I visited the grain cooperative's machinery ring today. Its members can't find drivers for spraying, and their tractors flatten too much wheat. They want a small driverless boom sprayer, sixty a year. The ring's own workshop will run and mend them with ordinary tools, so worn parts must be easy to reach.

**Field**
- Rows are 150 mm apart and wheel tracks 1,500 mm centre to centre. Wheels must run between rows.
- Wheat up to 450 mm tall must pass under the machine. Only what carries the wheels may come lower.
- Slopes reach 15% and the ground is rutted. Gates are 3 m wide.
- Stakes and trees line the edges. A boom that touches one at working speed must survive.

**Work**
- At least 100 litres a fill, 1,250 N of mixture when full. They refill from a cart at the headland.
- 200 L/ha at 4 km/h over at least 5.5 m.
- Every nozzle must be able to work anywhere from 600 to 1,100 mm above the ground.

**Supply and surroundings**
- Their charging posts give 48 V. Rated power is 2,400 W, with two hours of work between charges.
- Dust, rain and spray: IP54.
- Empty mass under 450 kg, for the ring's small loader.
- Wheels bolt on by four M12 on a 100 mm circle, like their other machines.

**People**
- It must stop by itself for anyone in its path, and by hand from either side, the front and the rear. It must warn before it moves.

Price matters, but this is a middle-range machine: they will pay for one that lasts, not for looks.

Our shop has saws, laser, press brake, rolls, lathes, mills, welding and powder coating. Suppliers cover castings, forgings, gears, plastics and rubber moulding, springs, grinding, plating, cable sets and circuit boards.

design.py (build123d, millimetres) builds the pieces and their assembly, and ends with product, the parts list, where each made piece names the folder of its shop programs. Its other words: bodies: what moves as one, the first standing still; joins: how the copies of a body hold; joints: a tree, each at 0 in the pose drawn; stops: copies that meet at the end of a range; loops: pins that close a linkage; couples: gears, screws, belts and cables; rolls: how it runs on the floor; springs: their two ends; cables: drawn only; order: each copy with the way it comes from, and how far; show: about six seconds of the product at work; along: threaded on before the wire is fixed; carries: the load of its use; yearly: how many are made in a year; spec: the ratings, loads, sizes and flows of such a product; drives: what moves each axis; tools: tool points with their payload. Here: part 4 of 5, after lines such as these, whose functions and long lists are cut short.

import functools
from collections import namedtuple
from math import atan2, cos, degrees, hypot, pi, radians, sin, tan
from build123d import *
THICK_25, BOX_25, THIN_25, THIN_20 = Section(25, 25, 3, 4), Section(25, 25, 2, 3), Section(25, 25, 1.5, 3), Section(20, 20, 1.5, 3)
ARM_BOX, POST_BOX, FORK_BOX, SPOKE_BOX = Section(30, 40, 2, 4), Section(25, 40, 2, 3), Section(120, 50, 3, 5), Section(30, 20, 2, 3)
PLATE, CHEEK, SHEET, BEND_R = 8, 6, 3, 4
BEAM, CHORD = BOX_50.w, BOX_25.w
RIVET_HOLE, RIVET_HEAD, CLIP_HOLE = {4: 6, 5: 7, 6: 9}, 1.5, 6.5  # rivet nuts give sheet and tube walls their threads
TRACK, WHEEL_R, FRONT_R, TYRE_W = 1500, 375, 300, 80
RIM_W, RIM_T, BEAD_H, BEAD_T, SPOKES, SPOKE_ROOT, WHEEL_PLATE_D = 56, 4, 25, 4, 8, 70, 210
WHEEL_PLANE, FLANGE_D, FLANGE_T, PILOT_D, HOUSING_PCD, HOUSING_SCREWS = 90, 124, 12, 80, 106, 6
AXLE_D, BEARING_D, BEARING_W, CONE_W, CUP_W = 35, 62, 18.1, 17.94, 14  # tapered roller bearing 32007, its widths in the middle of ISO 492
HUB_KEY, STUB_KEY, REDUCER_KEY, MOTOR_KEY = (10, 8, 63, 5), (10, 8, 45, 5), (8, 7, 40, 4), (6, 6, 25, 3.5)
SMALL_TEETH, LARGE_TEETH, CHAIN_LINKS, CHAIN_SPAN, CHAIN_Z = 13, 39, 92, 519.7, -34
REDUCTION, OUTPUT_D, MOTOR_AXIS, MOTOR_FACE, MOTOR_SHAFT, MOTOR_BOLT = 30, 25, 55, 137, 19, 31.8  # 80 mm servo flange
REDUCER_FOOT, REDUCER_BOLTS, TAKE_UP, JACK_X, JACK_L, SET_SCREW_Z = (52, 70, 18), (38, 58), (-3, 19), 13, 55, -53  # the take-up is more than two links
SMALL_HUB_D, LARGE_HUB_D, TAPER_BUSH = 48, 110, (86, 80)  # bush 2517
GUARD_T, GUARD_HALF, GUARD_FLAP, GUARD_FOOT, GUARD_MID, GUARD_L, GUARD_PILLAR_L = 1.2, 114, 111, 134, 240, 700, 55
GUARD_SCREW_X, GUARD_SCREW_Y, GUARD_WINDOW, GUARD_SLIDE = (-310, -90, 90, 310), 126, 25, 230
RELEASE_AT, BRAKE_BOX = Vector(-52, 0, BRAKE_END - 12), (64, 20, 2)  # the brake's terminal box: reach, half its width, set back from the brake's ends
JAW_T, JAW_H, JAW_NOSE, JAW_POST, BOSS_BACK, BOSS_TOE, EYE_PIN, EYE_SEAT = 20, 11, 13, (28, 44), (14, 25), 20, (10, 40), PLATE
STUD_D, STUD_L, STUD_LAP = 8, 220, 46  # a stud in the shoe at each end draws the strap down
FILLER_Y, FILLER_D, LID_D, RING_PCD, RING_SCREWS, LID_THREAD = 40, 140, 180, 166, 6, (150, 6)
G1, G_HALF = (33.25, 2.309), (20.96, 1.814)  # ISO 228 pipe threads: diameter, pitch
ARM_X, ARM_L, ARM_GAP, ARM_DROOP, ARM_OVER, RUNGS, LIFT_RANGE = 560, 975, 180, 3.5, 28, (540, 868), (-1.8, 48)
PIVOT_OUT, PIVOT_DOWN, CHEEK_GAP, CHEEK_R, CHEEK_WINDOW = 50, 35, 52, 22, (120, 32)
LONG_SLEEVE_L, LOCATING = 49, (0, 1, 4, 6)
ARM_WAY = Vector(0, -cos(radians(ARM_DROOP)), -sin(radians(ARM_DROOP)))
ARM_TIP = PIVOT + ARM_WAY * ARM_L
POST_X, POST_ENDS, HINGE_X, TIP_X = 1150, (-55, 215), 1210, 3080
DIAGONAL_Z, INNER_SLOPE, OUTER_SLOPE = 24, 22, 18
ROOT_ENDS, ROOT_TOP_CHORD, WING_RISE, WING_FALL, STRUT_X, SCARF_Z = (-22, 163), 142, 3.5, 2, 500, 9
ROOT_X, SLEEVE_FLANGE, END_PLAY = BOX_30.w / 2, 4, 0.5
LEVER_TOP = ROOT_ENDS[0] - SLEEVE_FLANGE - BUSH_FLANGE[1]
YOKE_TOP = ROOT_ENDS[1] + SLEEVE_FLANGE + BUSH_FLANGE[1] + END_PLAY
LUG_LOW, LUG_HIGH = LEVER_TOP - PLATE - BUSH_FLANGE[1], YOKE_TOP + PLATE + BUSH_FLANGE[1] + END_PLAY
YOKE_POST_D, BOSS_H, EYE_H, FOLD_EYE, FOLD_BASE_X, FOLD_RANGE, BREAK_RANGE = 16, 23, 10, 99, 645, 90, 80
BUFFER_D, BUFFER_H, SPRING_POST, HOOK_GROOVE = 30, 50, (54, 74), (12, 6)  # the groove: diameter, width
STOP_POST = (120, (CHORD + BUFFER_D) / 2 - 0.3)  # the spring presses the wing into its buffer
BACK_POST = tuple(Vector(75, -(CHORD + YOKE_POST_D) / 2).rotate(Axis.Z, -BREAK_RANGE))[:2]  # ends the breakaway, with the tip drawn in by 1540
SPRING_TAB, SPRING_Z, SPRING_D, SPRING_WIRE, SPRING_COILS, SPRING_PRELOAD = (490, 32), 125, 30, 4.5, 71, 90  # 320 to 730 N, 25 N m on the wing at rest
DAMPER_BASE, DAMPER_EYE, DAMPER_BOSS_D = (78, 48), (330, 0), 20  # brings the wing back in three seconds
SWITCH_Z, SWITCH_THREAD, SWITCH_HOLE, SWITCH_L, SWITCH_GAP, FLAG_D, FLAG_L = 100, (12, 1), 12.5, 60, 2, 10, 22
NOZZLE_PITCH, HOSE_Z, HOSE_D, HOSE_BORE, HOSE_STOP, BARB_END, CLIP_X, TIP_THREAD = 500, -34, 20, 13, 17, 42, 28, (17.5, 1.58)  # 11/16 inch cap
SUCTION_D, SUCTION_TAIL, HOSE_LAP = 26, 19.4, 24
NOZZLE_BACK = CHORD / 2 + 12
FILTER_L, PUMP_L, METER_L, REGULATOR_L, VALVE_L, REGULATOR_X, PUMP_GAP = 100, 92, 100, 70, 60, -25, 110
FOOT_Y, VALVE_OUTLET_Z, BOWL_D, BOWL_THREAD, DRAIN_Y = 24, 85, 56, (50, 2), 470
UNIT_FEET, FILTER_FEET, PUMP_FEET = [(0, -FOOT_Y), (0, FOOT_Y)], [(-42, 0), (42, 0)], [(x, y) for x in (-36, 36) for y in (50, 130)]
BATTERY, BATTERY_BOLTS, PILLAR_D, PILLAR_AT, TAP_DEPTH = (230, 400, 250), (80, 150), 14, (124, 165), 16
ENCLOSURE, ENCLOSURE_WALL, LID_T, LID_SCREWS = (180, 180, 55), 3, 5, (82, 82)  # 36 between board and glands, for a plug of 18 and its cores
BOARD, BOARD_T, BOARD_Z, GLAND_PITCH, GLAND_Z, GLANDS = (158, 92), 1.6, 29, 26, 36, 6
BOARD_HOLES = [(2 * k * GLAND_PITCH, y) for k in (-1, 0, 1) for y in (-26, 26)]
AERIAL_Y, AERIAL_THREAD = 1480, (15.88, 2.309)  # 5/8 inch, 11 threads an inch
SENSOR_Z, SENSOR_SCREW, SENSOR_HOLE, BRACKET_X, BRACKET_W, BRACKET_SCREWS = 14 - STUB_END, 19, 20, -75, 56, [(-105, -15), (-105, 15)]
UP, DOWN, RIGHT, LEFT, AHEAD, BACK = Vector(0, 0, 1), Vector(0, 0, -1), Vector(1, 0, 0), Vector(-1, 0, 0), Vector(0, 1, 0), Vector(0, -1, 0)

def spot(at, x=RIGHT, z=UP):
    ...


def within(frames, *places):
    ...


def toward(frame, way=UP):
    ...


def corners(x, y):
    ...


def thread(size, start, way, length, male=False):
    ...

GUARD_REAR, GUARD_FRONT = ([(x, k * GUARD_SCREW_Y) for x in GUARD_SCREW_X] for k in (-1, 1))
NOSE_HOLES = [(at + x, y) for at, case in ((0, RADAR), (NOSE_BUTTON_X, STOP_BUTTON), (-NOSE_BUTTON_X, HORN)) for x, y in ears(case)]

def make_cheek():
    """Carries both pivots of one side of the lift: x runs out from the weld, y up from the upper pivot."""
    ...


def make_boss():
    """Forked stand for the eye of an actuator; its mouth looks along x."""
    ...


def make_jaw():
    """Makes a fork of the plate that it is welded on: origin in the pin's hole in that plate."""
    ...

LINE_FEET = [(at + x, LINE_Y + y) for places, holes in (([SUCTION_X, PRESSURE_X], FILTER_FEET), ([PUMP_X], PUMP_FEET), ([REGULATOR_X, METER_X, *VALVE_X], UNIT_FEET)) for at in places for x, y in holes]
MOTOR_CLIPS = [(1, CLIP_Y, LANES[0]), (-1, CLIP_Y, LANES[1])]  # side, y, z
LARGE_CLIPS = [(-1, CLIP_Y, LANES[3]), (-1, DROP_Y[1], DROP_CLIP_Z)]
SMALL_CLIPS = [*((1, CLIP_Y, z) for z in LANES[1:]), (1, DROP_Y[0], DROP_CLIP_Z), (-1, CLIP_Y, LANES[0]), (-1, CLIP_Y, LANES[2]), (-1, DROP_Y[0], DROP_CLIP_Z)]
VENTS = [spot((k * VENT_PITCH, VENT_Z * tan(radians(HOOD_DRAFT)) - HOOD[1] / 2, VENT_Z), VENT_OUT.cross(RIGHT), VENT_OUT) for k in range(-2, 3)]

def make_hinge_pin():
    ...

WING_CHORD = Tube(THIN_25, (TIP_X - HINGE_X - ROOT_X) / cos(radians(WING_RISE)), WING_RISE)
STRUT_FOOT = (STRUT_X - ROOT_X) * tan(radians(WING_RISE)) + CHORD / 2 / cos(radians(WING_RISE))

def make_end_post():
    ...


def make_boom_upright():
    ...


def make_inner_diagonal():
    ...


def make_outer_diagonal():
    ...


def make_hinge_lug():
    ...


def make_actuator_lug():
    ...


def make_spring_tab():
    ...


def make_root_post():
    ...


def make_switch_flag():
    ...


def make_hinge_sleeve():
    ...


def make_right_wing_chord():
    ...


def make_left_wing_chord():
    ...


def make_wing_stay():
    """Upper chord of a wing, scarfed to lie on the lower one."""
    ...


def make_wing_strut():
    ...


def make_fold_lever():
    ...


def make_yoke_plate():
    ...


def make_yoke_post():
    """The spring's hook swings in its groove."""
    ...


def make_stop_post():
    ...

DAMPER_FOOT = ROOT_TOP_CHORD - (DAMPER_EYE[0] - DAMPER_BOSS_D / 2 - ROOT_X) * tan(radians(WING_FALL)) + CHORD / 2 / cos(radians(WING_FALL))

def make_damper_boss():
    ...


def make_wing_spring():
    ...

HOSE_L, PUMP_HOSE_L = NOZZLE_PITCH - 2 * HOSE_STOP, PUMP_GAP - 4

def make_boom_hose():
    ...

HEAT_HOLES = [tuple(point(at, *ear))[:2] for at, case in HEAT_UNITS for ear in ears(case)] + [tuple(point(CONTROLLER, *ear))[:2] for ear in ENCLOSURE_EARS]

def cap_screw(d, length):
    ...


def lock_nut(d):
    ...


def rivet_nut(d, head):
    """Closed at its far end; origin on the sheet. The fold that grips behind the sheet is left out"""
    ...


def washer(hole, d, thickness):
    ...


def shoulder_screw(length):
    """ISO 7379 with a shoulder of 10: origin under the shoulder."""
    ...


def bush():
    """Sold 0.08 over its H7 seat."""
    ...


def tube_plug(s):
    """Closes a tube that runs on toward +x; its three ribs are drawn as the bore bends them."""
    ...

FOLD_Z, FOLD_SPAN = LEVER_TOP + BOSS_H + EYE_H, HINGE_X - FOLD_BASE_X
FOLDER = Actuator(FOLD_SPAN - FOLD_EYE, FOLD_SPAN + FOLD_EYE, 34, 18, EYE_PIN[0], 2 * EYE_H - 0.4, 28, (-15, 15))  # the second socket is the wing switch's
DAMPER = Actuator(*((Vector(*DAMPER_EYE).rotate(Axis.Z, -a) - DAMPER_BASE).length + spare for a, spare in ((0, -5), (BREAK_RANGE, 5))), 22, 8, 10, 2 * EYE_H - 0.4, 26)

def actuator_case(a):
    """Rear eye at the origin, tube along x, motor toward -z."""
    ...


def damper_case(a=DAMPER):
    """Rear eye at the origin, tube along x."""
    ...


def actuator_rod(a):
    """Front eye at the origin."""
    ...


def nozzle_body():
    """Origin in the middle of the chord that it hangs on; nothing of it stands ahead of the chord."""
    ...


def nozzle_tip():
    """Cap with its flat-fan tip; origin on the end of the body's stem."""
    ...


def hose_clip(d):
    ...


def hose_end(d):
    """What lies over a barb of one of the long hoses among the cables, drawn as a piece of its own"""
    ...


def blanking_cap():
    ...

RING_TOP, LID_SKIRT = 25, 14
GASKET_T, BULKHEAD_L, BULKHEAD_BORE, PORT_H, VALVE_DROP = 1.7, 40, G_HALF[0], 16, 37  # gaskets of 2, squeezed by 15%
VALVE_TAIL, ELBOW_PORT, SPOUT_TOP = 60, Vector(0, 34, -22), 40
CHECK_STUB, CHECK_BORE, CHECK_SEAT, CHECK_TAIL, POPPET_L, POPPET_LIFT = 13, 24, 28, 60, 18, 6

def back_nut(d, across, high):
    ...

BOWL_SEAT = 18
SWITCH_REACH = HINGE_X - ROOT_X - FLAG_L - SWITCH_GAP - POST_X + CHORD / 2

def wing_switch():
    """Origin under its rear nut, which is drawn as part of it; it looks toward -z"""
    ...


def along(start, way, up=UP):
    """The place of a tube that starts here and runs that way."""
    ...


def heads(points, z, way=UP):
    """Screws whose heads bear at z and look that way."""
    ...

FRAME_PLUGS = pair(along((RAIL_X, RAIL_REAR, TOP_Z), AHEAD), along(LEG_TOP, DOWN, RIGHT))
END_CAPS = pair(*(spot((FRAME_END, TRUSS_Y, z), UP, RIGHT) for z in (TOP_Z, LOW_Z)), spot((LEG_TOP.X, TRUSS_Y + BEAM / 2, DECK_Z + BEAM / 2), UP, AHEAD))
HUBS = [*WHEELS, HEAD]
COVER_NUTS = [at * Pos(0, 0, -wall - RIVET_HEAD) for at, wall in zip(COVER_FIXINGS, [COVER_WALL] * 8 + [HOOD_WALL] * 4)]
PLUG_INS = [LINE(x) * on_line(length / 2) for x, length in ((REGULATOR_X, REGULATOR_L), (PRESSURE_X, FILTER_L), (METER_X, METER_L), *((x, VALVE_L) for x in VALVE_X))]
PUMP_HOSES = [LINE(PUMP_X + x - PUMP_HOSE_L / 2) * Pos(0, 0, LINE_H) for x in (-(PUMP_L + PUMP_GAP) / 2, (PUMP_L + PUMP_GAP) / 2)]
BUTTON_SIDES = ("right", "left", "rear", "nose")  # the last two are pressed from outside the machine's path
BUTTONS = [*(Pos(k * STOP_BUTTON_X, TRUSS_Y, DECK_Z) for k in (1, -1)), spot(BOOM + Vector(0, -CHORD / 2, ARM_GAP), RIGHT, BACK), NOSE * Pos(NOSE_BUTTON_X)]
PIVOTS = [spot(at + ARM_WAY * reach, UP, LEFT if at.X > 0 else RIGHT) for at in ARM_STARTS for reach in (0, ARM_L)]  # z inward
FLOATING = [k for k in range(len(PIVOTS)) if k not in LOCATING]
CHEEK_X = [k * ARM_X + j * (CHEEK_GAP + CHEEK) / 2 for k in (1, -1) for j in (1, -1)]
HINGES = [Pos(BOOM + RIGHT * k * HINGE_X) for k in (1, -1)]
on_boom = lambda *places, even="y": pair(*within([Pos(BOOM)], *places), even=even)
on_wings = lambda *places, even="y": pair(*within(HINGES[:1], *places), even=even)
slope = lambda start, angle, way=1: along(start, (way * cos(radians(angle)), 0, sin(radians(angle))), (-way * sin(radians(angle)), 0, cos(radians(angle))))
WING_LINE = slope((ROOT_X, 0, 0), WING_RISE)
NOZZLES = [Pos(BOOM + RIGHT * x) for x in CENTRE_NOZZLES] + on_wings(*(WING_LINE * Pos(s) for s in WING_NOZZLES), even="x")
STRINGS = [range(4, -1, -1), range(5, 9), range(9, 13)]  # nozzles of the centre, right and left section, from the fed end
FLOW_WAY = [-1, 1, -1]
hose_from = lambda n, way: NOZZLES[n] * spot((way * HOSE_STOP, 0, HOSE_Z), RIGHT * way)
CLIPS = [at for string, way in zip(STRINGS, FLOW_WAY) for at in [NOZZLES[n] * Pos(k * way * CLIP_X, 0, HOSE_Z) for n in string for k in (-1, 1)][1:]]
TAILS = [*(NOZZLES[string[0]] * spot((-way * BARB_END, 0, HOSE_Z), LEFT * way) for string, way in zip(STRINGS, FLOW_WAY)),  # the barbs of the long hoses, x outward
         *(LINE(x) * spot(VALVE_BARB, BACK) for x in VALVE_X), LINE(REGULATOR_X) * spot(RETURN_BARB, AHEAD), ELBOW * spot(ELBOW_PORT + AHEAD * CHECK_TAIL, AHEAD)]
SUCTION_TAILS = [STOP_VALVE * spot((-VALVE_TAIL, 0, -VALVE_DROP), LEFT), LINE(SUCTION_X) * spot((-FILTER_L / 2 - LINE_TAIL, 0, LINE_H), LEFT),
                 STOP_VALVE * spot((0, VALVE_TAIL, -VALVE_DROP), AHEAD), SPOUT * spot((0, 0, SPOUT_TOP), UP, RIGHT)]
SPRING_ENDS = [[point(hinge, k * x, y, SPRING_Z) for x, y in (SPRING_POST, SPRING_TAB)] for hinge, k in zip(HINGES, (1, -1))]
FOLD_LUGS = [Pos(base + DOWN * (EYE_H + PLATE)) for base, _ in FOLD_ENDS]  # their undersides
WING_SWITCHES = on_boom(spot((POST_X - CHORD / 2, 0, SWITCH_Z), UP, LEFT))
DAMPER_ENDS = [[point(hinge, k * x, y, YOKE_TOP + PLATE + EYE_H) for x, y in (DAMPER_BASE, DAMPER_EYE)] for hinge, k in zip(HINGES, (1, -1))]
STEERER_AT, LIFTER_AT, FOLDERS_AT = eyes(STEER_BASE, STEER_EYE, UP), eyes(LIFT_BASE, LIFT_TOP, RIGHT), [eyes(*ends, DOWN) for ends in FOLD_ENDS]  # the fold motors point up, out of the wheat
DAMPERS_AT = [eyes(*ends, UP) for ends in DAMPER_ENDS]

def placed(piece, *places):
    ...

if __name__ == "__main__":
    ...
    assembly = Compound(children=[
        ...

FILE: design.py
        *placed(make_end_post(), *on_boom(along((POST_X, 0, POST_ENDS[0]), UP, RIGHT))),  # End post
        *placed(make_boom_upright(), *on_boom(along((ARM_X, 0, CHORD / 2), UP, RIGHT))),  # Boom upright
        *placed(make_inner_diagonal(), *on_boom(slope((ARM_X - POST_BOX.h / 2, 0, DIAGONAL_Z), INNER_SLOPE, -1))),  # Inner diagonal
        *placed(make_outer_diagonal(), *on_boom(slope((ARM_X + POST_BOX.h / 2, 0, DIAGONAL_Z), OUTER_SLOPE))),  # Outer diagonal

        *placed(make_cheek(), *(spot((x, ARM_TIP.Y - PIVOT_OUT, ARM_TIP.Z), AHEAD, RIGHT) for x in CHEEK_X)),  # Boom cheek
        *placed(make_hinge_lug(), *on_wings(Pos(0, 0, LUG_LOW - PLATE / 2), Pos(0, 0, LUG_HIGH + PLATE / 2))),  # Hinge lug
        *placed(make_actuator_lug(), *on_boom(spot((FOLD_BASE_X, FOLD_EYE, FOLD_Z - EYE_H - PLATE / 2), AHEAD))),  # Actuator lug
        *placed(make_jaw(), *within(FOLD_LUGS, spot((0, 0, PLATE), AHEAD))),  # Fold jaw
        *placed(wing_switch(), *WING_SWITCHES),  # Wing switch
        *placed(back_nut(SWITCH_THREAD[0], 17, 4), *within(WING_SWITCHES, Pos(0, 0, -CHORD))),  # Switch nut
        *placed(tube_plug(BOX_25), *on_boom(along((POST_X, 0, POST_ENDS[0]), UP, RIGHT), along((POST_X, 0, POST_ENDS[1]), DOWN, RIGHT))),  # Post plug
        # Wings
        *placed(make_root_post(), *on_wings(along((0, 0, ROOT_ENDS[0]), UP, RIGHT))),  # Root post
        *placed(make_switch_flag(), *on_wings(spot((-ROOT_X, 0, SWITCH_Z), UP, LEFT))),  # Switch flag
        *placed(make_hinge_sleeve(), *on_wings(spot((0, 0, ROOT_ENDS[0]), RIGHT, DOWN), Pos(0, 0, ROOT_ENDS[1]))),  # Hinge sleeve
        on_wings(WING_LINE)[0] * make_right_wing_chord(),  # Right wing chord-1
        on_wings(WING_LINE)[1] * make_left_wing_chord(),  # Left wing chord-1
        *placed(make_wing_stay(), *on_wings(slope((ROOT_X, 0, ROOT_TOP_CHORD), -WING_FALL))),  # Wing stay
        *placed(make_wing_strut(), *on_wings(along((STRUT_X, 0, STRUT_FOOT), UP, RIGHT))),  # Wing strut
        *placed(make_spring_tab(), *on_wings(spot((*SPRING_TAB, SPRING_Z), AHEAD))),  # Spring tab
        *placed(tube_plug(THIN_25), *on_wings(WING_LINE * along((WING_CHORD.length, 0, 0), LEFT))),  # Tip plug
        *placed(make_fold_lever(), *on_wings(Pos(0, 0, LEVER_TOP - PLATE / 2), even="z")),  # Fold lever
        *placed(make_yoke_plate(), *on_wings(Pos(0, 0, YOKE_TOP + PLATE / 2), even="z")),  # Yoke plate
        *placed(make_yoke_post(), *on_wings(*(Pos(*at, LEVER_TOP) for at in (SPRING_POST, BACK_POST)))),  # Yoke post
        *placed(make_stop_post(), *on_wings(Pos(*STOP_POST, LEVER_TOP))),  # Stop post
        *placed(washer(YOKE_POST_D - 0.4, BUFFER_D, BUFFER_H), *on_wings(Pos(*STOP_POST, LEVER_TOP))),  # Wing buffer
        *placed(make_damper_boss(), *on_wings(Pos(*DAMPER_EYE, DAMPER_FOOT))),  # Damper boss
        *placed(damper_case(), *(case for case, _ in DAMPERS_AT)),  # Wing damper
        *placed(actuator_rod(DAMPER), *(eye for _, eye in DAMPERS_AT)),  # Damper rod
        *placed(shoulder_screw(2 * EYE_H), *(Pos(at + DOWN * EYE_H) for ends in DAMPER_ENDS for at in ends)),  # Damper screw
        *placed(make_boss(), *on_wings(spot((FOLD_EYE, FOLD_EYE, LEVER_TOP), AHEAD))),  # Lever boss
        *placed(bush(), *within(HINGES, *heads([(0, 0)], ROOT_ENDS[0] - SLEEVE_FLANGE, DOWN), Pos(0, 0, ROOT_ENDS[1] + SLEEVE_FLANGE))),  # Wing bush
        *placed(bush(), *within(HINGES, *heads([(0, 0)], LEVER_TOP - PLATE, DOWN), Pos(0, 0, YOKE_TOP + PLATE))),  # Yoke bush
        *placed(make_hinge_pin(), *within(HINGES, Pos(0, 0, LUG_HIGH + PLATE))),  # Hinge pin
        *placed(make_wing_spring(), *(spot(a + (b - a).normalized() * YOKE_POST_D / 2, UP, b - a) for a, b in SPRING_ENDS)),  # Wing spring
        *placed(actuator_case(FOLDER), *(case for case, _ in FOLDERS_AT)),  # Fold actuator
        *placed(actuator_rod(FOLDER), *(eye for _, eye in FOLDERS_AT)),  # Fold rod
        *placed(washer(8.4, 16, 1.6), *within(FOLD_LUGS, *heads([(0, 0)], 0, DOWN))),  # Eye washer
        *placed(lock_nut(8), *within(FOLD_LUGS, *heads([(0, 0)], -1.6, DOWN))),  # Eye nut
        # Nozzles
        *placed(nozzle_body(), *NOZZLES),  # Nozzle body
        *placed(nozzle_tip(), *within(NOZZLES, Pos(0, 0, HOSE_Z - 30))),  # Nozzle tip
        *placed(rivet_nut(5, 0), *within(NOZZLES, spot((0, -CHORD / 2, 0), RIGHT, BACK))),  # Nozzle nut
        *placed(cap_screw(5, 25), *within(NOZZLES, spot((0, -NOZZLE_BACK, 0), RIGHT, BACK))),  # Nozzle screw
        *placed(make_boom_hose(), *(hose_from(n, way) for string, way in zip(STRINGS, FLOW_WAY) for n in string[:-1])),  # Boom hose
        *placed(blanking_cap(), *(hose_from(string[-1], way) for string, way in zip(STRINGS, FLOW_WAY))),  # Blanking cap
        *placed(hose_end(HOSE_D), *TAILS),  # Hose end
        *placed(hose_clip(HOSE_D), *CLIPS, *within(TAILS, Pos(CLIP_X - BARB_END))),  # Hose clip
        *placed(hose_end(SUCTION_D), *SUCTION_TAILS),  # Suction hose end
        *placed(hose_clip(SUCTION_D), *within(SUCTION_TAILS, Pos(CLIP_X - BARB_END)), *within(PUMP_HOSES, Pos(14), Pos(PUMP_HOSE_L - 14))),  # Suction hose clip
    ])


# ================================================================ Product
def n(name, *numbers):
    """Copies by their numbers."""
    return [f"{name}-{k}" for k in numbers]


def lot(name, k, size=1, after=0):
    """The k-th lot of so many copies, counted from 0."""
    return n(name, *range(after + k * size + 1, after + (k + 1) * size + 1))


def every(name, count):
    return lot(name, 0, count)


def made(material, finish, *names, folder=None, **more):
    return {name: {"folder": folder or name.lower().replace(" ", "_"), "material": material, "finish": finish, **more} for name in names}


def bought(what, material, finish, grams=None, **more):
    return {"bought": what, "material": material, "finish": finish, **({"grams": grams} if grams else {}), **more}


S235, S355, C45, CRMO, STAINLESS = "mild steel S235", "structural steel S355", "steel C45", "alloy steel 42CrMo4", "stainless steel 304"
FREE_STAINLESS, SPRING_STEEL, ALUMINIUM, EPDM = "stainless steel 303", "spring steel", "aluminium 6061-T6", "rubber EPDM"
BLACK, SILVER, ZINC, DARK, BLUE = "#18181a paint", "#e9e9e6 paint", "zinc steel", "#232326 plastic", "#1e9be6 plastic"
MOTOR = "brushless servo motor 48 V 1000 W, 3.2 N m at 3000 rpm, with spring-applied 24 V brake, latching hand release with a two-pole monitoring switch, and encoder, IP65"
REDUCER = "right-angle planetary reducer 90, 30:1"
BEARING = "tapered roller bearing 32007, 35 x 62 x 18"
TYRE = "solid lug tyre %d x 80, vulcanised onto its rim by the tyre works"
SPROCKET = f"sprocket ISO 606 10B-2, {LARGE_TEETH} teeth, with taper bush 2517, bore {AXLE_D}"
BUSH = bought("flanged polymer plain bush 16 x 18 x 9", "PA6", "#55565a plastic")
ACTUATOR = "self-locking linear actuator 24 V %d W, %d N, with CAN driver, end switches and position feedback, IP66"
LIFT_UNIT = ACTUATOR % (120, 4500) + "; holds 9000 N"
FOLD_UNIT = "ball-screw linear actuator 24 V 50 W, 1000 N, with worm gear and a slip clutch that yields at 1300 N, CAN driver, switch input, end switches and position feedback on the screw, IP66"
CHECK_UNIT, RESET_UNIT = "spring-loaded non-return valve G1/2 with 13 mm hose tail, opens at 0.2 bar", "reset station with a lit push button, one NO contact, IP66"
DAMPER_UNIT = "hydraulic damper 8/22, stroke 125, free as it extends, 12 N s/mm as it closes"
STOP_VALVE_UNIT, STOP_STATION, ISOLATOR_UNIT = "three-way tank valve, swivel nut G1, two 19 mm hose tails", "emergency stop station, two NC contacts, IP66", "battery isolator switch 48 V 125 A, two poles, IP67"
plug = lambda size: bought(f"ribbed tube plug {size}", "LDPE", DARK)
feet = lambda holes=UNIT_FEET: [thread(6, (*at, 0), UP, 14) for at in holes]
bowl_thread = lambda male: [thread(BOWL_THREAD, (0, 0, 4), UP, BOWL_SEAT - 4 - male, male)]
box_threads = [thread(4, (*at, ENCLOSURE[2]), DOWN, 12) for at in corners(*LID_SCREWS)] + [thread(3, (*at, BOARD_Z), DOWN, 6.5) for at in BOARD_HOLES]

pieces = {
    **made(S355, BLACK, "Rail", "Cross member", "Outrigger", "Axle beam", "Upright", "Hanger", "Leg post", "Trailing arm", "Knee brace", "Brace", "Spoke", "Front spoke", "Fork leg",
           "Leg plate", "Jack lug", "Head plate", "Nose plate", "Tow eye", "Wheel plate", "Crown plate", "Fork plate"),
    **made(S235, BLACK, "Anchor lug", "End cap", "Steering stop", "Front pillar", "Pump deck", "Battery tray", "Cover shelf", "Hood tab", "Chain guard", "Guard wall", "Fork gusset", "Sensor bracket",
           "Rim", "Front rim", "Rim bead", "Front bead", "Mudguard", "Mudguard stay"),
    **made(S355, SILVER, "Lift arm", "Rung", "Ladder strut", "Lower chord", "Upper chord", "End post", "Boom upright", "Inner diagonal", "Outer diagonal",
           "Root post", "Right wing chord", "Left wing chord", "Wing stay", "Wing strut", "Fold lever", "Yoke plate", "Yoke post", "Stop post"),
    **made(S235, SILVER, "Ladder lug", "Pivot sleeve", "Locating sleeve", "Hinge lug", "Actuator lug", "Hinge sleeve", "Switch flag", "Spring tab", "Damper boss"),
    **made(S235, BLACK, "Frame cheek", folder="cheek"), **made(S235, SILVER, "Boom cheek", folder="cheek"),
    **made(S355, BLACK, "Steering boss", folder="boss"), **made(S355, SILVER, "Lever boss", folder="boss"),
    **made(S355, ZINC, "Steering jaw"), **made(S355, SILVER, "Fold jaw"),
    **made(C45, BLACK, "Bearing housing", "Hub"),
    **made(C45, "steel", "Bearing spacer"),
    **made(CRMO, ZINC, "Axle", "Front axle", "Clevis pin"),
    **made(S355, ZINC, "Steering arm", "Strap plate", "Nut bar"),
    **made(FREE_STAINLESS, "stainless steel", "Pivot pin", "Hinge pin"),
    **made(ALUMINIUM, "aluminium", "Heat plate", "Pillar", "Aerial post"),
    **made("HDPE", BLUE, "Drive cover"),
    **made("HDPE", "#d8f556 plastic", "Tank"),
    **made("ASA", "#5aa5ee plastic", "Hood"),
    **made(S235, "#f2e73c paint", "Tank strap", "Strap shoe"),
    **made(EPDM, "#e6e04a rubber", "Strap liner"),
    **made(EPDM, "black rubber", "Tank pad"),
    **made(EPDM, "black rubber", "Boom hose", tube=HOSE_D),  # cut from braided spray hose for 20 bar; the braid isn't drawn
    **made(EPDM, "black rubber", "Pump hose", tube=SUCTION_D),
    **made(SPRING_STEEL, ZINC, "Wing spring"),  # patented, pre-galvanised wire, EN 10270-1 SH
    **made("FR4", "green", "Controller board", "Valve board"),
    # Every screw without a lock nut or jam nut is set with medium thread locker, or in plastics with a nylon patch.
    **{name: {"bought": size, **({"material": STAINLESS, "finish": "stainless steel"} if name.endswith("screw") else {"finish": ZINC})} for name, size in {
        "Housing screw": "ISO4762 M8x20", "Axle nut": "ISO7040 M20", "Hub bolt": "ISO4017 M12x20", "Motor screw": "ISO4762 M6x20", "Reducer washer": "ISO7089 M8", "Reducer bolt": "ISO4017 M8x35",
        "Jack bolt": f"ISO4017 M8x{JACK_L}", "Jam nut": "ISO4035 M8", "Set screw": "ISO4026 M6x8", "Guard screw": "ISO7380 M5x10", "Cover screw": "ISO7380 M6x25",
        "Sensor screw": "ISO4762 M4x10", "Bracket screw": "ISO4762 M6x12", "Battery bolt": "ISO4017 M8x16", "Pillar screw": "ISO4762 M6x16", "Unit screw": "ISO4762 M4x10", "Board screw": "ISO4762 M3x6",
        "Lid screw": "ISO4762 M4x12", "Frame screw": "ISO4762 M4x16", "Strap nut": "ISO7040 M8", "Ring screw": "ISO4762 M4x20",
        "Line screw": "ISO4762 M6x16", "Pin washer": "ISO7089 M12", "Pin nut": "ISO7040 M12", "Clevis nut": "ISO7040 M8", "Eye washer": "ISO7089 M8", "Eye nut": "ISO7040 M8",
        "Nozzle screw": "ISO4762 M5x25"}.items()},
    "Strap stud": bought(f"ROD M{STUD_D}x{STUD_L}", S235, "steel"),  # unplated; its nut is run up to a pull of 600 N
    "Ring nut": bought("ISO10511 M4", STAINLESS, "stainless steel"), "Ring washer": bought("large washer ISO 7093 M4, A2", STAINLESS, "stainless steel"),
    "Cover nut": bought("closed rivet nut M6, flat head", "steel", ZINC, threads=[thread(6, (0, 0, RIVET_HEAD), DOWN, 21)]),
    "Rivet nut": bought("closed rivet nut M4, flush head", "steel", ZINC, threads=[thread(4, (0, 0, 0), DOWN, 13.5)]),
    "Nozzle nut": bought("closed rivet nut M5, flush head, with sealing compound", STAINLESS, "stainless steel", threads=[thread(5, (0, 0, 0), DOWN, 16.5)]),
    "Motor cable clip": bought("push-in cable clip, 12 to 13", "PA66", DARK),
    "Large cable clip": bought("push-in cable clip, 10 to 11", "PA66", DARK), "Small cable clip": bought("push-in cable clip, 5 to 6", "PA66", DARK),
    "Gland nut": bought("gland lock nut M16 x 1.5", "brass", "nickel", threads=[thread((16, 1.5), (0, 0, 0), DOWN, 3)]),
    "Magnet": {"bought": "MAGNET 10x3"}, "Gland": {"bought": "GLAND M16"},
    "Frame plug": plug("50 x 50"), "Arm plug": plug("40 x 30"), "Post plug": plug("25 x 25, wall 2"), "Tip plug": plug("25 x 25, wall 1.5"),
    "Pivot bush": BUSH, "Wing bush": BUSH, "Yoke bush": BUSH,
    "Bearing cup": bought(BEARING, "bearing steel 100Cr6", "steel", 80), "Bearing cone": bought(BEARING, "bearing steel 100Cr6", "steel", 145),
    "Shaft seal": bought("double-lip shaft seal 50 x 62 x 7", "rubber NBR", "black rubber"),
    **{name: bought("parallel key DIN 6885 %s %d x %d x %d" % (form, *key[:3]), C45, "steel") for name, form, key in (
        ("Axle key", "AB", HUB_KEY), ("Stub key", "AB", STUB_KEY), ("Reducer key", "A", REDUCER_KEY), ("Motor key", "A", MOTOR_KEY))},
    "Cover washer": bought("large washer ISO 7093 M6, A2", STAINLESS, "stainless steel"),
    "Axle washer": bought("heavy washer DIN 6340 M20", C45, ZINC), "Clevis washer": bought("heavy washer DIN 7349 M8", C45, ZINC),
    **{name: bought(f"shoulder screw ISO 7379 10 x {length}, 12.9", CRMO, ZINC, threads=[thread(8, (0, 0, 0), DOWN, 13, True)]) for name, length in (("Shoulder screw", EYE_PIN[1]), ("Damper screw", 2 * EYE_H))},
    "Guard pillar": bought(f"hexagon spacer M5 x {GUARD_PILLAR_L}, male and female", "steel", ZINC, threads=[thread(5, (0, 0, 0), DOWN, 8, True), thread(5, (0, 0, GUARD_PILLAR_L), DOWN, 12)]),
    "Window plug": bought(f"blind grommet {GUARD_WINDOW}", EPDM, "black rubber"),
    "Release handle": bought("handle M8 with knob, for a brake's hand release", "steel", DARK, 40, threads=[thread(8, (0, 0, 0), DOWN, 12, True)]),
    "Filter fan": bought("snap-in filter fan 24 V 6 W, 55 m3/h, for a cut-out of 124, IP54", "ASA", BLUE, 450),
    "Outlet filter": bought("snap-in louvred outlet filter for a cut-out of 124, IP54", "ASA", BLUE),
    "Tyre": bought(TYRE % (2 * WHEEL_R), "rubber NR", "black rubber", 7500), "Front tyre": bought(TYRE % (2 * FRONT_R), "rubber NR", "black rubber", 5900),
    "Reducer case": bought(REDUCER, "aluminium", "aluminium", 3400, threads=[thread(6, (MOTOR_FACE, y, MOTOR_AXIS + z), LEFT, 12) for y, z in corners(MOTOR_BOLT, MOTOR_BOLT)]),
    "Reducer output": bought(REDUCER, "steel", "steel", 1200), "Reducer input": bought(REDUCER, "steel", "steel", 1500),
    "Motor stator": bought(MOTOR, "aluminium", BLACK, 2300), "Motor rotor": bought(MOTOR, "steel", "steel", 1100),
    "Motor brake": bought(MOTOR, "steel", BLACK, 850, threads=[thread(8, RELEASE_AT, RIGHT, 14)]), "Motor encoder": bought(MOTOR, "plastic", "#b02020 plastic", 120),
    "Small sprocket": bought(f"sprocket ISO 606 10B-2, {SMALL_TEETH} hardened teeth, bore {OUTPUT_D} H7", C45, "blackened steel", threads=[thread(6, (SMALL_HUB_D / 2, 0, SET_SCREW_Z), LEFT, 6)]),
    "Large sprocket": bought(SPROCKET, C45, "blackened steel"), "Taper bush": bought(SPROCKET, "cast iron", "blackened steel"),
    "Chain": bought(f"self-lubricating roller chain ISO 606 10B-2, {CHAIN_LINKS} links", "steel", "blackened steel", 2650),
    "Grommet": bought("grommet 32", EPDM, "black rubber"),
    "Steering actuator": bought(ACTUATOR % (70, 1500), "aluminium", "aluminium", 1700), "Steering rod": bought(ACTUATOR % (70, 1500), STAINLESS, "stainless steel", 300),
    "Lift actuator": bought(LIFT_UNIT, "aluminium", BLACK, 3400), "Lift rod": bought(LIFT_UNIT, STAINLESS, "stainless steel", 600),
    "Fold actuator": bought(FOLD_UNIT, "aluminium", SILVER, 1700), "Fold rod": bought(FOLD_UNIT, STAINLESS, "stainless steel", 350),
    "Wing damper": bought(DAMPER_UNIT, "steel", SILVER, 300), "Damper rod": bought(DAMPER_UNIT, STAINLESS, "stainless steel", 120),
    "Wing buffer": bought("rubber buffer sleeve 16 x 30 x 50, 70 Shore A", EPDM, "black rubber"),
    "Angle sensor": bought("absolute magnetic angle sensor 24 V, CAN, IP67, with brass inserts", "plastic", DARK, 60, threads=[thread(4, (0, k * SENSOR_SCREW, 0), DOWN, 10) for k in (-1, 1)]),
    "Battery": bought("LiFePO4 battery 48 V 100 Ah with protection board (BMS), thermistors, 80 A fuse, two handles and a charging lead with its own 30 A fuse, IP67", "steel", "#30343a paint", 42000, threads=[thread(8, (*at, 0), UP, TAP_DEPTH) for at in corners(*BATTERY_BOLTS)]),
    "Charging socket": bought("charging socket 48 V 30 A with screw cap, IP67", "plastic", DARK, 150),
    "Wheel driver": bought("servo driver 48 V, 30 A, 60 A peak, with two-channel safe torque off, brake output and CAN, IP67", "aluminium", "#2a2c30 paint", 750),
    "Contactor": bought("DC contactor unit 48 V 100 A with precharge and two 40 A fused outputs, 24 V coil, IP67", "plastic", DARK, 450),
    "Converter": bought("DC-DC converter 48 V to 24 V, 25 A, IP67", "aluminium", "aluminium", 700),
    "Fuse box": bought("fuse and relay box: 48 V fuses 80 A and 20 A; 24 V fuses 10 A and 20 A; two-pole relay 30 A; IP67", "plastic", DARK, 400),
    "Safety relay": bought("configurable two-channel safety relay 24 V 3 W, with monitored reset, start warning, muting by an enabling switch, CAN and four force-guided 3 A outputs, IP67", "plastic", "#e0b818 plastic", 380),
    "Radar": bought("safety radar 24 V 3 W, 110 degrees by 5 m, with switchable corridor fields, two stop contacts and CAN, IP67", "plastic", DARK, 250),
    "Horn": bought("sounder with amber flashing lamp 24 V 4 W, 100 dB, IP66", "plastic", "#e89018 plastic", 150),
    "Reset station": bought(RESET_UNIT, "plastic", DARK, 100), "Reset button": bought(RESET_UNIT, "plastic", "#2050c8 plastic", 10),
    "Wing switch": bought("inductive proximity sensor M12 x 1, 24 V, range 4, IP67", "brass", "nickel", 30, threads=[thread(SWITCH_THREAD, (0, 0, 0), DOWN, SWITCH_REACH, True)]),
    "Switch nut": bought("sensor lock nut M12 x 1", "brass", "nickel", threads=[thread(SWITCH_THREAD, (0, 0, 0), DOWN, 4)]),
    "Vent plug": bought("snap-in louvred vent plug 20 with mesh, IP54", "PA6", DARK),
    "Satellite receiver": bought("RTK satellite receiver with inertial unit 24 V 2 W, CAN, IP67", "aluminium", "aluminium", 130),
    "Radio": bought("radio receiver 2.4 GHz with two-channel stop and hold-to-run outputs 24 V 1 W, CAN, IP67", "plastic", DARK, 90),
    "Aerial": bought("multi-band GNSS antenna, 5/8-11 mount", "plastic", "white plastic", 330, threads=[thread(AERIAL_THREAD, (0, 0, 0), UP, 20)]),
    "Controller box": bought("enclosure 180 x 180 x 60, IP66, with brass inserts and six M16 entries", "polycarbonate", "#8d9296 plastic", threads=box_threads),
    "Junction box": bought("enclosure 180 x 180 x 60, IP66, with brass inserts and twelve M16 entries", "polycarbonate", DARK, threads=box_threads),
    "Box lid": bought("enclosure lid 180 x 180 with poured seal", "polycarbonate", "clear"),
    "Isolator": bought(ISOLATOR_UNIT, "plastic", DARK, 260), "Isolator knob": bought(ISOLATOR_UNIT, "plastic", "#c0281e plastic", 20),
    "Stop station": bought(STOP_STATION, "plastic", DARK, 110), "Stop button": bought(STOP_STATION, "plastic", "#c0281e plastic", 20),
    "Lid ring": bought("bolt-on ring for a 180 tank lid", "PP", "#e0344e plastic", threads=[thread(LID_THREAD, (0, 0, RING_TOP), DOWN, 18, True)]),
    "Tank lid": bought("vented tank lid 180 with its seal", "PP", "#e0344e plastic", 210, threads=[thread(LID_THREAD, (0, 0, RING_TOP), DOWN, LID_SKIRT)]),
    "Ring gasket": bought("flat gasket for a 180 lid ring", EPDM, "black rubber"),
    "Fill strainer": bought("basket strainer 130", "PP", "white plastic"),
    "Bulkhead": bought("tank bulkhead G1, G1/2 inside", "PP", DARK, threads=[thread(G1, (0, 0, 0), DOWN, BULKHEAD_L, True), thread(G_HALF, (0, 0, 7), DOWN, 20)]),
    "Bulkhead gasket": bought("flat gasket G1", EPDM, "black rubber"),
    "Bulkhead nut": bought("back nut G1", "PP", DARK, threads=[thread(G1, (0, 0, 0), DOWN, 14)]),
    "Agitator jet": bought("agitator jet 5 mm, G1/2", "PP", DARK, threads=[thread(G_HALF, (0, 0, 7), DOWN, 17, True)]),
    "Return elbow": bought("swivel elbow G1 to G1/2", "PP", DARK, threads=[thread(G1, (0, 0, 0), UP, PORT_H), thread(G_HALF, ELBOW_PORT, BACK, CHECK_STUB + 2)]),
    "Non-return valve": bought(CHECK_UNIT, "PP", DARK, threads=[thread(G_HALF, (0, 0, 0), DOWN, CHECK_STUB, True)]), "Poppet": bought(CHECK_UNIT, "PP", "white plastic"),
    "Stop valve": bought(STOP_VALVE_UNIT, "PP", DARK, threads=[thread(G1, (0, 0, 0), UP, PORT_H)]), "Stop valve plug": bought(STOP_VALVE_UNIT, "PP", "#c0281e plastic"),
    "Level switch": bought("float level switch M16 with sealing washer", "PP", "white plastic", threads=[thread((16, 1.5), (0, 0, 0), DOWN, 20, True)]),
    "Level nut": bought("back nut M16 x 1.5", "PP", "white plastic", threads=[thread((16, 1.5), (0, 0, 0), DOWN, 8)]),
    "Union washer": bought("flat washer for a G1 swivel nut", EPDM, "black rubber"),
    "Drain spout": bought("bulkhead spout G1 with 19 mm hose tail", "PP", DARK, threads=[thread(G1, (0, 0, 0), DOWN, 25, True)]),
    "Suction filter": bought("suction filter head, two 19 mm tails", "PP", DARK, 170, threads=feet(FILTER_FEET) + bowl_thread(False)),
    "Pressure filter": bought("pressure filter head, plug-in ends 21", "PP", DARK, 170, threads=feet(FILTER_FEET) + bowl_thread(False)),
    "Suction bowl": bought("filter bowl with its seal and 50 mesh screen", "PP", "#d8d8c8 plastic", 110, threads=bowl_thread(True)),
    "Pressure bowl": bought("filter bowl with its seal and 80 mesh screen", "PP", "#6a4a38 plastic", 110, threads=bowl_thread(True)),
    "Pump": bought("diaphragm pump 24 V 180 W, 16 L/min at 3 bar, 5 bar at most, two 19 mm tails, IP66", "PP", DARK, 3300, threads=feet(PUMP_FEET)),
    "Flow meter": bought("paddle flow meter 1 to 20 L/min, 24 V, plug-in ends 21", "PP", DARK, 220, threads=feet()),
    "Regulator": bought("pressure regulating and relief valve 2 to 5 bar with agitator bleed, 19 mm tail to plug-in end 21", "PP", DARK, 350, threads=feet()),
    "Section valve": bought("motorised section valve 24 V 6 W, spring return, plug-in ends 21", "PP", "#5d7386 plastic", 480, threads=feet()),
    "Pressure sensor": bought("pressure sensor 10 bar, 24 V, plug-in end 21", STAINLESS, "stainless steel", 110),
    "Line seal": bought("ORING 17x2.5", "rubber FKM", "black rubber"), "Fork clip": bought("fork clip for plug-in ends 21", STAINLESS, "stainless steel"),
    "Gauge": bought("glycerine pressure gauge 63, 6 bar, G1/4, on a foot", STAINLESS, "white paint", 260),
    "Nozzle body": bought("anti-drip nozzle body for a 25 square tube, two 13 mm tails, steel sleeve for M5", "PP-GF30", DARK, threads=[thread(TIP_THREAD, (0, 0, HOSE_Z - 30), UP, 12, True)]),
    "Nozzle tip": bought("flat-fan tip ISO 10625 110-02 with strainer and cap", "acetal (POM)", "#e8d020 plastic", threads=[thread(TIP_THREAD, (0, 0, 0), UP, 10)]),
    "Blanking cap": bought("blanking cap 13", EPDM, "black rubber"),
    "Hose end": bought("braided spray hose 13 x 20, its end", EPDM, "black rubber"), "Suction hose end": bought("suction hose 19 x 26, its end", EPDM, "black rubber"),
    "Hose clip": bought("ear clip for a 20 hose", STAINLESS, "stainless steel"), "Suction hose clip": bought("worm-drive clip for a 26 hose", STAINLESS, "stainless steel"),
}

SIDES, WING_CHORDS = ("right", "left"), ("Right wing chord-1", "Left wing chord-1")
AXLES = ["Axle-1", "Axle-2", "Front axle-1", "Axle-3"]
spindle = lambda k: [AXLES[k], *lot("Bearing cone", k, 2), *lot("Bearing spacer", k), *lot("Axle key", k), *lot("Hub", k), *lot("Axle washer", k), *lot("Axle nut", k), *lot("Hub bolt", k, 4)]
housing = lambda k: [*lot("Bearing housing", k), *lot("Bearing cup", k, 2), *lot("Shaft seal", k, 2), *lot("Housing screw", k, HOUSING_SCREWS)]
WHEEL_PARTS = [*((lot("Spoke", k, SPOKES), f"Rim-{k + 1}", lot("Rim bead", k, 2), f"Tyre-{k + 1}") for k in (0, 1)), (every("Front spoke", SPOKES), "Front rim-1", every("Front bead", 2), "Front tyre-1")]
wheel = lambda k, spokes, hoop, beads, rubber: [*spindle(k), *lot("Wheel plate", k), *spokes, hoop, *beads, rubber]
SLEEVES = [f"Locating sleeve-{LOCATING.index(k) + 1}" if k in LOCATING else f"Pivot sleeve-{FLOATING.index(k) + 1}" for k in range(len(PIVOTS))]
sleeves = lambda k: SLEEVES[2 * k:2 * k + 2]
arm = lambda k: [*lot("Lift arm", k), *sleeves(k), *lot("Arm plug", k, 2), *lot("Pivot bush", k, 4)]
pinned = lambda *numbers: [f"{name}-{k}" for k in numbers for name in ("Pivot pin", "Pin washer", "Pin nut")]
clevis = lambda k: n("Clevis pin", k) + n("Clevis washer", k) + n("Clevis nut", k)
FIRST_HOSE, FIRST_CLIP = (0, 4, 7), (0, 9, 16)
tail = lambda k: [f"Hose end-{k + 1}", f"Hose clip-{len(CLIPS) + k + 1}"]


def spray_line(s):
    count = len(STRINGS[s])
    return ([f"{name}-{k + 1}" for k in STRINGS[s] for name in ("Nozzle body", "Nozzle tip", "Nozzle nut", "Nozzle screw")]
            + lot("Boom hose", 0, count - 1, FIRST_HOSE[s]) + lot("Hose clip", 0, 2 * count - 1, FIRST_CLIP[s]) + lot("Blanking cap", s) + tail(s))


bodies = {
    "frame": [],
    "fork": [*spindle(3), *housing(2), "Stub key-3", "Mudguard-1", "Mudguard stay-1", "Crown plate-1", "Fork leg-1", "Fork plate-1", *every("Fork gusset", 2), "Steering arm-1", "Steering jaw-1", "Set screw-3", "Magnet-1", "Shoulder screw-2"],
    "front wheel": wheel(2, *WHEEL_PARTS[2]),
    "steering actuator": ["Steering actuator-1"], "steering rod": ["Steering rod-1"],
    "ladder": [*arm(0), *arm(1), *every("Rung", 2), "Ladder strut-1", *every("Ladder lug", 2), *clevis(2)],
    "lift actuator": ["Lift actuator-1"], "lift rod": ["Lift rod-1"],
    "boom": ["Lower chord-1", "Upper chord-1", *(c for name in ("End post", "Boom upright", "Inner diagonal", "Outer diagonal", "Actuator lug", "Fold jaw", "Eye washer", "Eye nut", "Hinge pin", "Wing switch", "Switch nut") for c in every(name, 2)),
             *(c for name in ("Boom cheek", "Hinge lug", "Post plug") for c in every(name, 4)), *pinned(2, 4, 6, 8), *n("Pin washer", 9, 10), *n("Pin nut", 9, 10), *n("Shoulder screw", 3, 5), *spray_line(0),
             "Stop station-3", *n("Rivet nut", 15, 16), *n("Frame screw", 15, 16)],
    "stop valve": ["Stop valve plug-1"], "poppet": ["Poppet-1"], "lid": ["Tank lid-1"], "isolator": ["Isolator knob-1"], "reset button": ["Reset button-1"],
    **{f"{side} button": lot("Stop button", k) for k, side in enumerate(BUTTON_SIDES)},
}
for k, side in enumerate(SIDES):
    bodies |= {
        f"{side} wheel": [*wheel(k, *WHEEL_PARTS[k]), *lot("Stub key", k), *lot("Large sprocket", k), *lot("Taper bush", k)],
        f"{side} reducer": [*lot("Reducer output", k), *lot("Reducer key", k), *lot("Small sprocket", k), *lot("Set screw", k)],
        f"{side} rotor": [*lot("Motor rotor", k), *lot("Motor key", k), *lot("Reducer input", k)],
        f"{side} link": arm(2 + k),
        f"{side} yoke": [*(c for name in ("Fold lever", "Yoke plate", "Lever boss", "Stop post", "Wing buffer", "Wing spring") for c in lot(name, k)), *lot("Yoke post", k, 2), *lot("Yoke bush", k, 2),
                         f"Shoulder screw-{4 + 2 * k}", f"Damper screw-{1 + 2 * k}", f"Jam nut-{3 + k}"],
        f"{side} damper": lot("Wing damper", k), f"{side} damper rod": lot("Damper rod", k),
        f"{side} wing": [WING_CHORDS[k], *(c for name in ("Root post", "Switch flag", "Wing stay", "Wing strut", "Spring tab", "Damper boss", "Tip plug") for c in lot(name, k)), *lot("Hinge sleeve", k, 2), *lot("Wing bush", k, 2),
                         f"Damper screw-{2 + 2 * k}", *spray_line(1 + k)],
        f"{side} fold actuator": lot("Fold actuator", k), f"{side} fold rod": lot("Fold rod", k),
    }


def join(how, first, *others):
    return [[first, other, how] for other in others]

# All welds are MIG seams, made in jigs before coating.
joins = [
    *join("weld", "Axle beam-1", *every("Upright", 4), *every("Knee brace", 2), *every("Frame cheek", 4), *every("Anchor lug", 2), "Pump deck-1"),
    *join("weld", "Head plate-1", *n("Cross member", 3, 4), *every("Steering stop", 2)), *join("weld", "Cross member-2", "Steering boss-1"), *join("weld", "Cross member-3", "Front pillar-1"),
    *join("weld", "Fork leg-1", "Crown plate-1", "Fork plate-1", *every("Fork gusset", 2), "Mudguard stay-1"), *join("weld", "Crown plate-1", *every("Fork gusset", 2)),
    *join("weld", "Mudguard stay-1", "Mudguard-1"), *join("weld", "Nose plate-1", *every("Rail", 2), *every("Tow eye", 2)),
    *join("weld", "Ladder strut-1", *every("Rung", 2), *every("Ladder lug", 2)), *join("weld", "Steering arm-1", "Steering jaw-1"),
    *join("glue", "Axle-3", "Magnet-1"), *join("rests", "Fill strainer-1", "Lid ring-1"), *join("snap", "Hood-1", *every("Vent plug", len(VENTS))),
    *join("snap", "Battery tray-1", *every("Motor cable clip", len(MOTOR_CLIPS)), *every("Large cable clip", len(LARGE_CLIPS)), *every("Small cable clip", len(SMALL_CLIPS))),
    # Rivet nuts are pulled up until they fold behind the sheet
    *join("crimp", "Outrigger-1", *n("Rivet nut", 1, 2, 5, 6)), *join("crimp", "Outrigger-2", *n("Rivet nut", 3, 4, 19, 20)), *join("crimp", "Upper chord-1", *n("Rivet nut", 15, 16)),
    *join("crimp", "Pump deck-1", *n("Rivet nut", 7, 8, 9, 10)), *join("crimp", "Battery tray-1", *n("Rivet nut", 11, 12, 13, 14, 17, 18)),
    *(j for k in (0, 1) for j in join("crimp", f"Cover shelf-{k + 1}", *lot("Cover nut", k, 4))), *([f"Hood tab-{k}", f"Cover nut-{8 + k}", "crimp"] for k in (1, 2, 3, 4)),
]
for k in (0, 1):
    one = lambda name: f"{name}-{k + 1}"
    joins += [
        *join("weld", one("Rail"), *every("Cross member", 4), one("Outrigger"), one("Brace"), one("Hanger"), f"Upright-{2 * k + 1}", "Head plate-1", "Battery tray-1", *lot("Hood tab", k, 2)),
        *join("weld", one("Outrigger"), one("Brace"), one("Trailing arm"), f"Upright-{2 * k + 2}", *lot("Frame cheek", k, 2)),
        *join("weld", one("Leg post"), one("Leg plate"), one("Trailing arm"), one("Knee brace")), *join("weld", one("Leg plate"), one("Cover shelf"), one("Jack lug")),
        *join("weld", one("Hanger"), "Pump deck-1"), *join("snap", one("Drive cover"), one("Filter fan"), one("Outlet filter")),
        *(j for shoe, pull in zip(lot("Strap shoe", k, 2), lot("Strap stud", k, 2)) for j in join("weld", shoe, one("Tank strap"), pull)),
        *([tube, end, "weld"] for tube, end in zip((one("Outrigger"), "Axle beam-1", one("Trailing arm")), lot("End cap", k, 3))),
        *([tube, end, "press"] for tube, end in zip((one("Rail"), one("Leg post")), lot("Frame plug", k, 2))),
        *join("clamp", one("Taper bush"), one("Axle")),
        *join("glue", one("Tank pad"), one("Rail")), *join("glue", one("Strap liner"), one("Tank strap")),
        *join("weld", one("Lift arm"), *every("Rung", 2)),
        *(j for chord in ("Lower chord-1", "Upper chord-1") for j in join("weld", chord, one("End post"), one("Boom upright"), *lot("Boom cheek", k, 2))),
        *(j for diagonal in ("Inner diagonal", "Outer diagonal") for j in join("weld", one(diagonal), one("Boom upright"), "Upper chord-1")),
        *join("weld", one("End post"), *lot("Hinge lug", k, 2)), *join("weld", one("Actuator lug"), "Lower chord-1", one("Fold jaw")), *join("press", one("End post"), *lot("Post plug", k, 2)),
        *join("weld", one("Root post"), WING_CHORDS[k], one("Wing stay"), one("Switch flag"), *lot("Hinge sleeve", k, 2)), *join("weld", one("Wing stay"), WING_CHORDS[k], one("Wing strut"), one("Spring tab"), one("Damper boss")),
        *join("weld", WING_CHORDS[k], one("Wing strut")), *join("press", WING_CHORDS[k], one("Tip plug")),
        *join("weld", one("Fold lever"), one("Lever boss"), one("Stop post"), *lot("Yoke post", k, 2)), *join("weld", one("Yoke plate"), *lot("Yoke post", k, 2)), *join("press", one("Stop post"), one("Wing buffer")),
        *([seat, b, "press"] for seat, b in zip([*lot("Hinge sleeve", k, 2), one("Fold lever"), one("Yoke plate")], lot("Wing bush", k, 2) + lot("Yoke bush", k, 2))),
    ]
for k in range(4):
    joins += [*join("press", f"Bearing housing-{k + 1}", *lot("Bearing cup", k, 2), *lot("Shaft seal", k, 2)), *join("press", AXLES[k], *lot("Bearing cone", k, 2), *lot("Hub", k)),
              *join("weld", f"Lift arm-{k + 1}", *sleeves(k)), *join("press", f"Lift arm-{k + 1}", *lot("Arm plug", k, 2))]
for k, (spokes, hoop, beads, rubber) in enumerate(WHEEL_PARTS):
    joins += [*join("weld", f"Wheel plate-{k + 1}", *spokes), *join("weld", hoop, *spokes, *beads), *join("glue", rubber, hoop, *beads)]
for k in range(8):
    joins += join("press", SLEEVES[k], *lot("Pivot bush", k, 2))


def put(copies, way=UP, travel=60, **more):
    return {"put": [copies] if isinstance(copies, str) else copies, "from": way, "travel": travel, **more}


def route(copies, *moves):
    return {"put": [copies] if isinstance(copies, str) else copies, "path": list(moves)}


def group(name, *steps):
    return {"group": name, "steps": list(steps)}


def tail_steps(at, unit, end, clip):
    """Pushes a long hose onto its barb, and closes its clip."""
    joins.extend([[end, unit, "press"], [end, clip, "clamp"]])
    return [put(end, toward(at, RIGHT), 30), put(clip, toward(at, RIGHT), 25)]


def spray_steps(s):
    """Strings a section's nozzles on its hoses, and screws the string to its chord."""
    way, steps = toward(NOZZLES[STRINGS[s][0]], RIGHT * FLOW_WAY[s]), []
    for i, k in enumerate(STRINGS[s]):
        nozzle, last = f"Nozzle body-{k + 1}", k == STRINGS[s][-1]
        sleeve = f"Blanking cap-{s + 1}" if last else f"Boom hose-{FIRST_HOSE[s] + i + 1}"
        clips = lot("Hose clip", 0, 1 if last else 2, FIRST_CLIP[s] + 2 * i)
        steps += [put(nozzle, way), put(f"Nozzle tip-{k + 1}", toward(NOZZLES[k], DOWN), 30), put(sleeve, way), put(clips, way, NOZZLE_PITCH)]
        joins.extend(join("clamp", sleeve, *clips) + join("press", sleeve, nozzle, *([] if last else [f"Nozzle body-{STRINGS[s][i + 1] + 1}"])))
    steps += tail_steps(TAILS[s], f"Nozzle body-{STRINGS[s][0] + 1}", *tail(s))
    nuts = [f"Nozzle nut-{k + 1}" for k in STRINGS[s]]
    joins.extend(join("crimp", ("Lower chord-1", *WING_CHORDS)[s], *nuts))
    return [put(nuts, BACK, 25), group(f"spray line {s + 1}", *steps), put(f"@spray line {s + 1}", DOWN, 80), put([f"Nozzle screw-{k + 1}" for k in STRINGS[s]], BACK)]


def hub_steps(k):
    out, inner, outer = toward(HUBS[k]), 2 * k + 1, 2 * k + 2
    return [
        group(f"housing {k + 1}", put(lot("Bearing housing", k)), put(n("Bearing cup", inner) + n("Bearing cone", inner), -out), put(n("Shaft seal", inner), -out),
              put(lot("Bearing spacer", k), out), put(n("Bearing cup", outer) + n("Bearing cone", outer), out), put(n("Shaft seal", outer), out)),
        put(f"@housing {k + 1}", out), put(lot("Housing screw", k, HOUSING_SCREWS), out, 80), put(AXLES[k], -out, 190), put(lot("Axle key", k), out, 100),
        put(lot("Hub", k), out, 110), put(lot("Axle washer", k), out), put(lot("Axle nut", k), out),
    ]


def wheel_steps(k):
    """The wheel is coated with its channel masked; this is blasted and brushed with bonding agent, and the tyre is moulded onto it."""
    out, (spokes, hoop, beads, rubber) = toward(HUBS[k]), WHEEL_PARTS[k]
    return [group(f"wheel {k + 1}", put(lot("Wheel plate", k)), put(spokes, out), put(hoop, out, 90), put(beads[0], -out, 20), put(beads[1], out, 20), {"put": [rubber], "in_place": "poured"}),
            put(f"@wheel {k + 1}", out, 130), put(lot("Hub bolt", k, 4), out)]


def drive_steps(k):
    out, of = toward(HUBS[k]), lambda *names: [f"{name}-{k + 1}" for name in names]
    return [
        put(of("Grommet")), put(of("Reducer case", "Reducer output", "Reducer input"), out, 160),
        put(lot("Nut bar", k, 2), -out, 40), put(lot("Reducer washer", k, 4), out, 40), put(lot("Reducer bolt", k, 4), out, 40),
        group(f"motor {k + 1}", put(of("Motor stator", "Motor rotor", "Motor brake", "Motor encoder")), put(of("Motor key"), AHEAD, 20)), put(f"@motor {k + 1}"), put(lot("Motor screw", k, 4), UP, 200),
        put(of("Reducer key", "Stub key"), UP, 30), put(of("Small sprocket"), -out, 50), put(of("Set screw"), UP, 30), put(of("Large sprocket", "Taper bush"), -out, 50),
        {"put": of("Chain"), "in_place": "wound"}, group(f"jack {k + 1}", put(of("Jack bolt")), put(of("Jam nut"), UP, 30)), put(f"@jack {k + 1}", DOWN, 30),
        put(of("Guard wall"), -out, 65), put(lot("Guard pillar", k, len(GUARD_FRONT)), -out, 70),
    ]


def line_steps():
    """Strings the pump between its hoses, and plugs the other units on."""
    steps, fed = [put("Suction filter-1")], ["Suction filter-1", "Pump-1", "Regulator-1"]
    for k in (0, 1):
        sleeve, clips = f"Pump hose-{k + 1}", lot("Suction hose clip", k, 2, len(SUCTION_TAILS))
        steps += [put(sleeve, RIGHT, 40), put(clips, RIGHT, PUMP_GAP), put(fed[k + 1], RIGHT, 40)]
        joins.extend(join("clamp", sleeve, *clips) + join("press", sleeve, *fed[k:k + 2]))
    plugged = ["Regulator-1", "Pressure filter-1", "Flow meter-1", *every("Section valve", 3), "Pressure sensor-1"]
    for k in range(len(PLUG_INS)):
        steps += [put(lot("Line seal", k), RIGHT, 15), put(plugged[k + 1], RIGHT, 30), put(lot("Fork clip", k), BACK, 45)]
        joins.extend(join("clamp", f"Fork clip-{k + 1}", plugged[k]))
    return steps


def box_steps(k, name, board, glands):
    entries = [step for row, way in glands for step in (put(lot("Gland", row, GLANDS), way), put(lot("Gland nut", row, GLANDS), -way, 15))]
    return [group(name, put(f"{name}-1"), *entries, put(board), put(lot("Board screw", k, len(BOARD_HOLES))), put(lot("Box lid", k)), put(lot("Lid screw", k, 4))), put(f"@{name}", UP, 80)]


def arm_steps(k, way):
    """Bushes and plugs go in when the welds are cold and coated."""
    return [put(n("Pivot bush", 4 * k + 1, 4 * k + 3), way, 20), put(n("Pivot bush", 4 * k + 2, 4 * k + 4), -way, 20), put(f"Arm plug-{2 * k + 1}", -ARM_WAY, 20), put(f"Arm plug-{2 * k + 2}", ARM_WAY, 20)]


def pivot_steps(*numbers):
    steps = []
    for k in numbers:
        inward = toward(PIVOTS[k - 1])
        steps += [put(f"Pivot pin-{k}", inward, 92), put(f"Pin washer-{k}", -inward, 22), put(f"Pin nut-{k}", -inward, 19)]
    return steps


OUT = (RIGHT, LEFT)
frame_steps = [put("Rail-1"), put(every("Cross member", 4), LEFT), put("Head plate-1", LEFT), put("Rail-2", LEFT), put("Battery tray-1", DOWN, 150), put("Nose plate-1", AHEAD), put(every("Tow eye", 2), AHEAD)]
for k, out in enumerate(OUT):
    frame_steps += [put(lot("Outrigger", k), out), put(lot("Brace", k)), put(lot("Upright", k, 2), DOWN)]
frame_steps += [put("Axle beam-1", DOWN), put(every("Frame cheek", 4), BACK), put(every("Trailing arm", 2)), put(every("Leg post", 2), BACK), put(every("Knee brace", 2), DOWN + AHEAD),
                put(every("Anchor lug", 2), DOWN), put(every("Hanger", 2), DOWN), put("Pump deck-1", DOWN), *(put(f"End cap-{k + 1}", toward(at), 20) for k, at in enumerate(END_CAPS))]
for k, out in enumerate(OUT):
    frame_steps += [put(lot("Leg plate", k), out), put(lot("Jack lug", k), out), put(lot("Cover shelf", k), out)]
frame_steps += [put(["Steering boss-1", "Front pillar-1", *every("Steering stop", 2), *every("Hood tab", 4)])]
coated_steps = [  # what goes into the frame once it is coated
    *(put(f"Frame plug-{k + 1}", toward(at, LEFT), 20) for k, at in enumerate(FRAME_PLUGS)),
    put(every("Rivet nut", 10) + n("Rivet nut", 19, 20), UP, 20), put(n("Rivet nut", 11, 12), RIGHT, 20), put(n("Rivet nut", 13, 14, 17, 18), LEFT, 20),
    *(put(lot("Cover nut", k, 2), toward(at), 25) for k, at in enumerate(COVER_NUTS[::2])),
    *(put([f"{name}-{k + 1}" for k, at in enumerate(clips) if at[0] == side], LEFT * side, 12)
      for name, clips in (("Motor cable clip", MOTOR_CLIPS), ("Large cable clip", LARGE_CLIPS), ("Small cable clip", SMALL_CLIPS)) for side in (1, -1)),
]

order = [
    *frame_steps, *coated_steps,
    *(step for k in (0, 1) for step in (*hub_steps(k), *drive_steps(k), *wheel_steps(k))),
    *hub_steps(3),
    group("fork", put("Crown plate-1"), put("Fork leg-1", DOWN), put("Fork plate-1", RIGHT), put(every("Fork gusset", 2), DOWN),
          put("Mudguard stay-1", BACK), put("Mudguard-1", BACK + UP), *hub_steps(2)), put("@fork", DOWN), route(lot("Hub bolt", 3, 4), DOWN * 60, RIGHT * 200),
    *wheel_steps(2),
    put("Stub key-3", LEFT, 30), group("steering arm", put("Steering arm-1"), put("Steering jaw-1")), put("@steering arm"), put("Set screw-3", LEFT, 25), put("Magnet-1"),
    route(["Steering actuator-1", "Steering rod-1"], RIGHT * 26, UP * 220), put(n("Shoulder screw", 1, 2)),
    group("angle sensor", put("Sensor bracket-1"), put("Angle sensor-1", DOWN, 30), put(every("Sensor screw", 2))), put("@angle sensor"), put(every("Bracket screw", 2), UP, 70),
    put(every("Pillar", 4), UP, 150), put(every("Pillar screw", 4), DOWN), put("Battery-1", UP, 300), put(every("Battery bolt", 4), DOWN),
    group("heat plate", put("Heat plate-1"), put("Aerial post-1"), put("Pillar screw-10", DOWN)), put("@heat plate"), put(n("Pillar screw", 5, 6, 7, 8, 9), UP, 80),
    put([*every("Wheel driver", 2), "Contactor-1", "Converter-1", "Fuse box-1", "Safety relay-1", "Satellite receiver-1", "Radio-1"], UP, 80),
    *box_steps(0, "Controller box", "Controller board-1", [(0, AHEAD)]), put(every("Unit screw", len(HEAT_HOLES)), UP, 80), put("Aerial-1"),
    put(["Isolator-1", "Isolator knob-1"], RIGHT, 80), put(n("Frame screw", 11, 12), RIGHT, 80), put("Charging socket-1", LEFT, 80),
    put(["Reset station-1", "Reset button-1"], LEFT, 80), put(n("Frame screw", 13, 14, 17, 18), LEFT, 80),
    *(put(lot("Stop station", k) + lot("Stop button", k), toward(BUTTONS[k])) for k in (0, 1, 3)), put("Gauge-1"), put(every("Frame screw", 6), UP, 100),
    put(["Radar-1", "Horn-1"], AHEAD), put(lot("Unit screw", 0, len(NOSE_HOLES), len(HEAT_HOLES)), AHEAD, 80),
    group("pump line", *line_steps()), route("@pump line", UP * 2, AHEAD * 15, RIGHT * 1300), put(every("Line screw", len(LINE_FEET)), DOWN), put(["Suction bowl-1", "Pressure bowl-1"], DOWN, 30),
    put("Drain spout-1", UP, 80), put("Bulkhead nut-3", DOWN, 80), *tail_steps(SUCTION_TAILS[3], "Drain spout-1", "Suction hose end-4", "Suction hose clip-4"),
    *(step for k, unit in enumerate((*every("Section valve", 3), "Regulator-1"), len(STRINGS)) for step in tail_steps(TAILS[k], unit, *tail(k))),
    *tail_steps(SUCTION_TAILS[1], "Suction filter-1", "Suction hose end-2", "Suction hose clip-2"),
    *box_steps(1, "Junction box", "Valve board-1", [(1, AHEAD), (2, BACK)]), put(n("Frame screw", 7, 8, 9, 10), UP, 80),
    put(every("Tank pad", 2)),
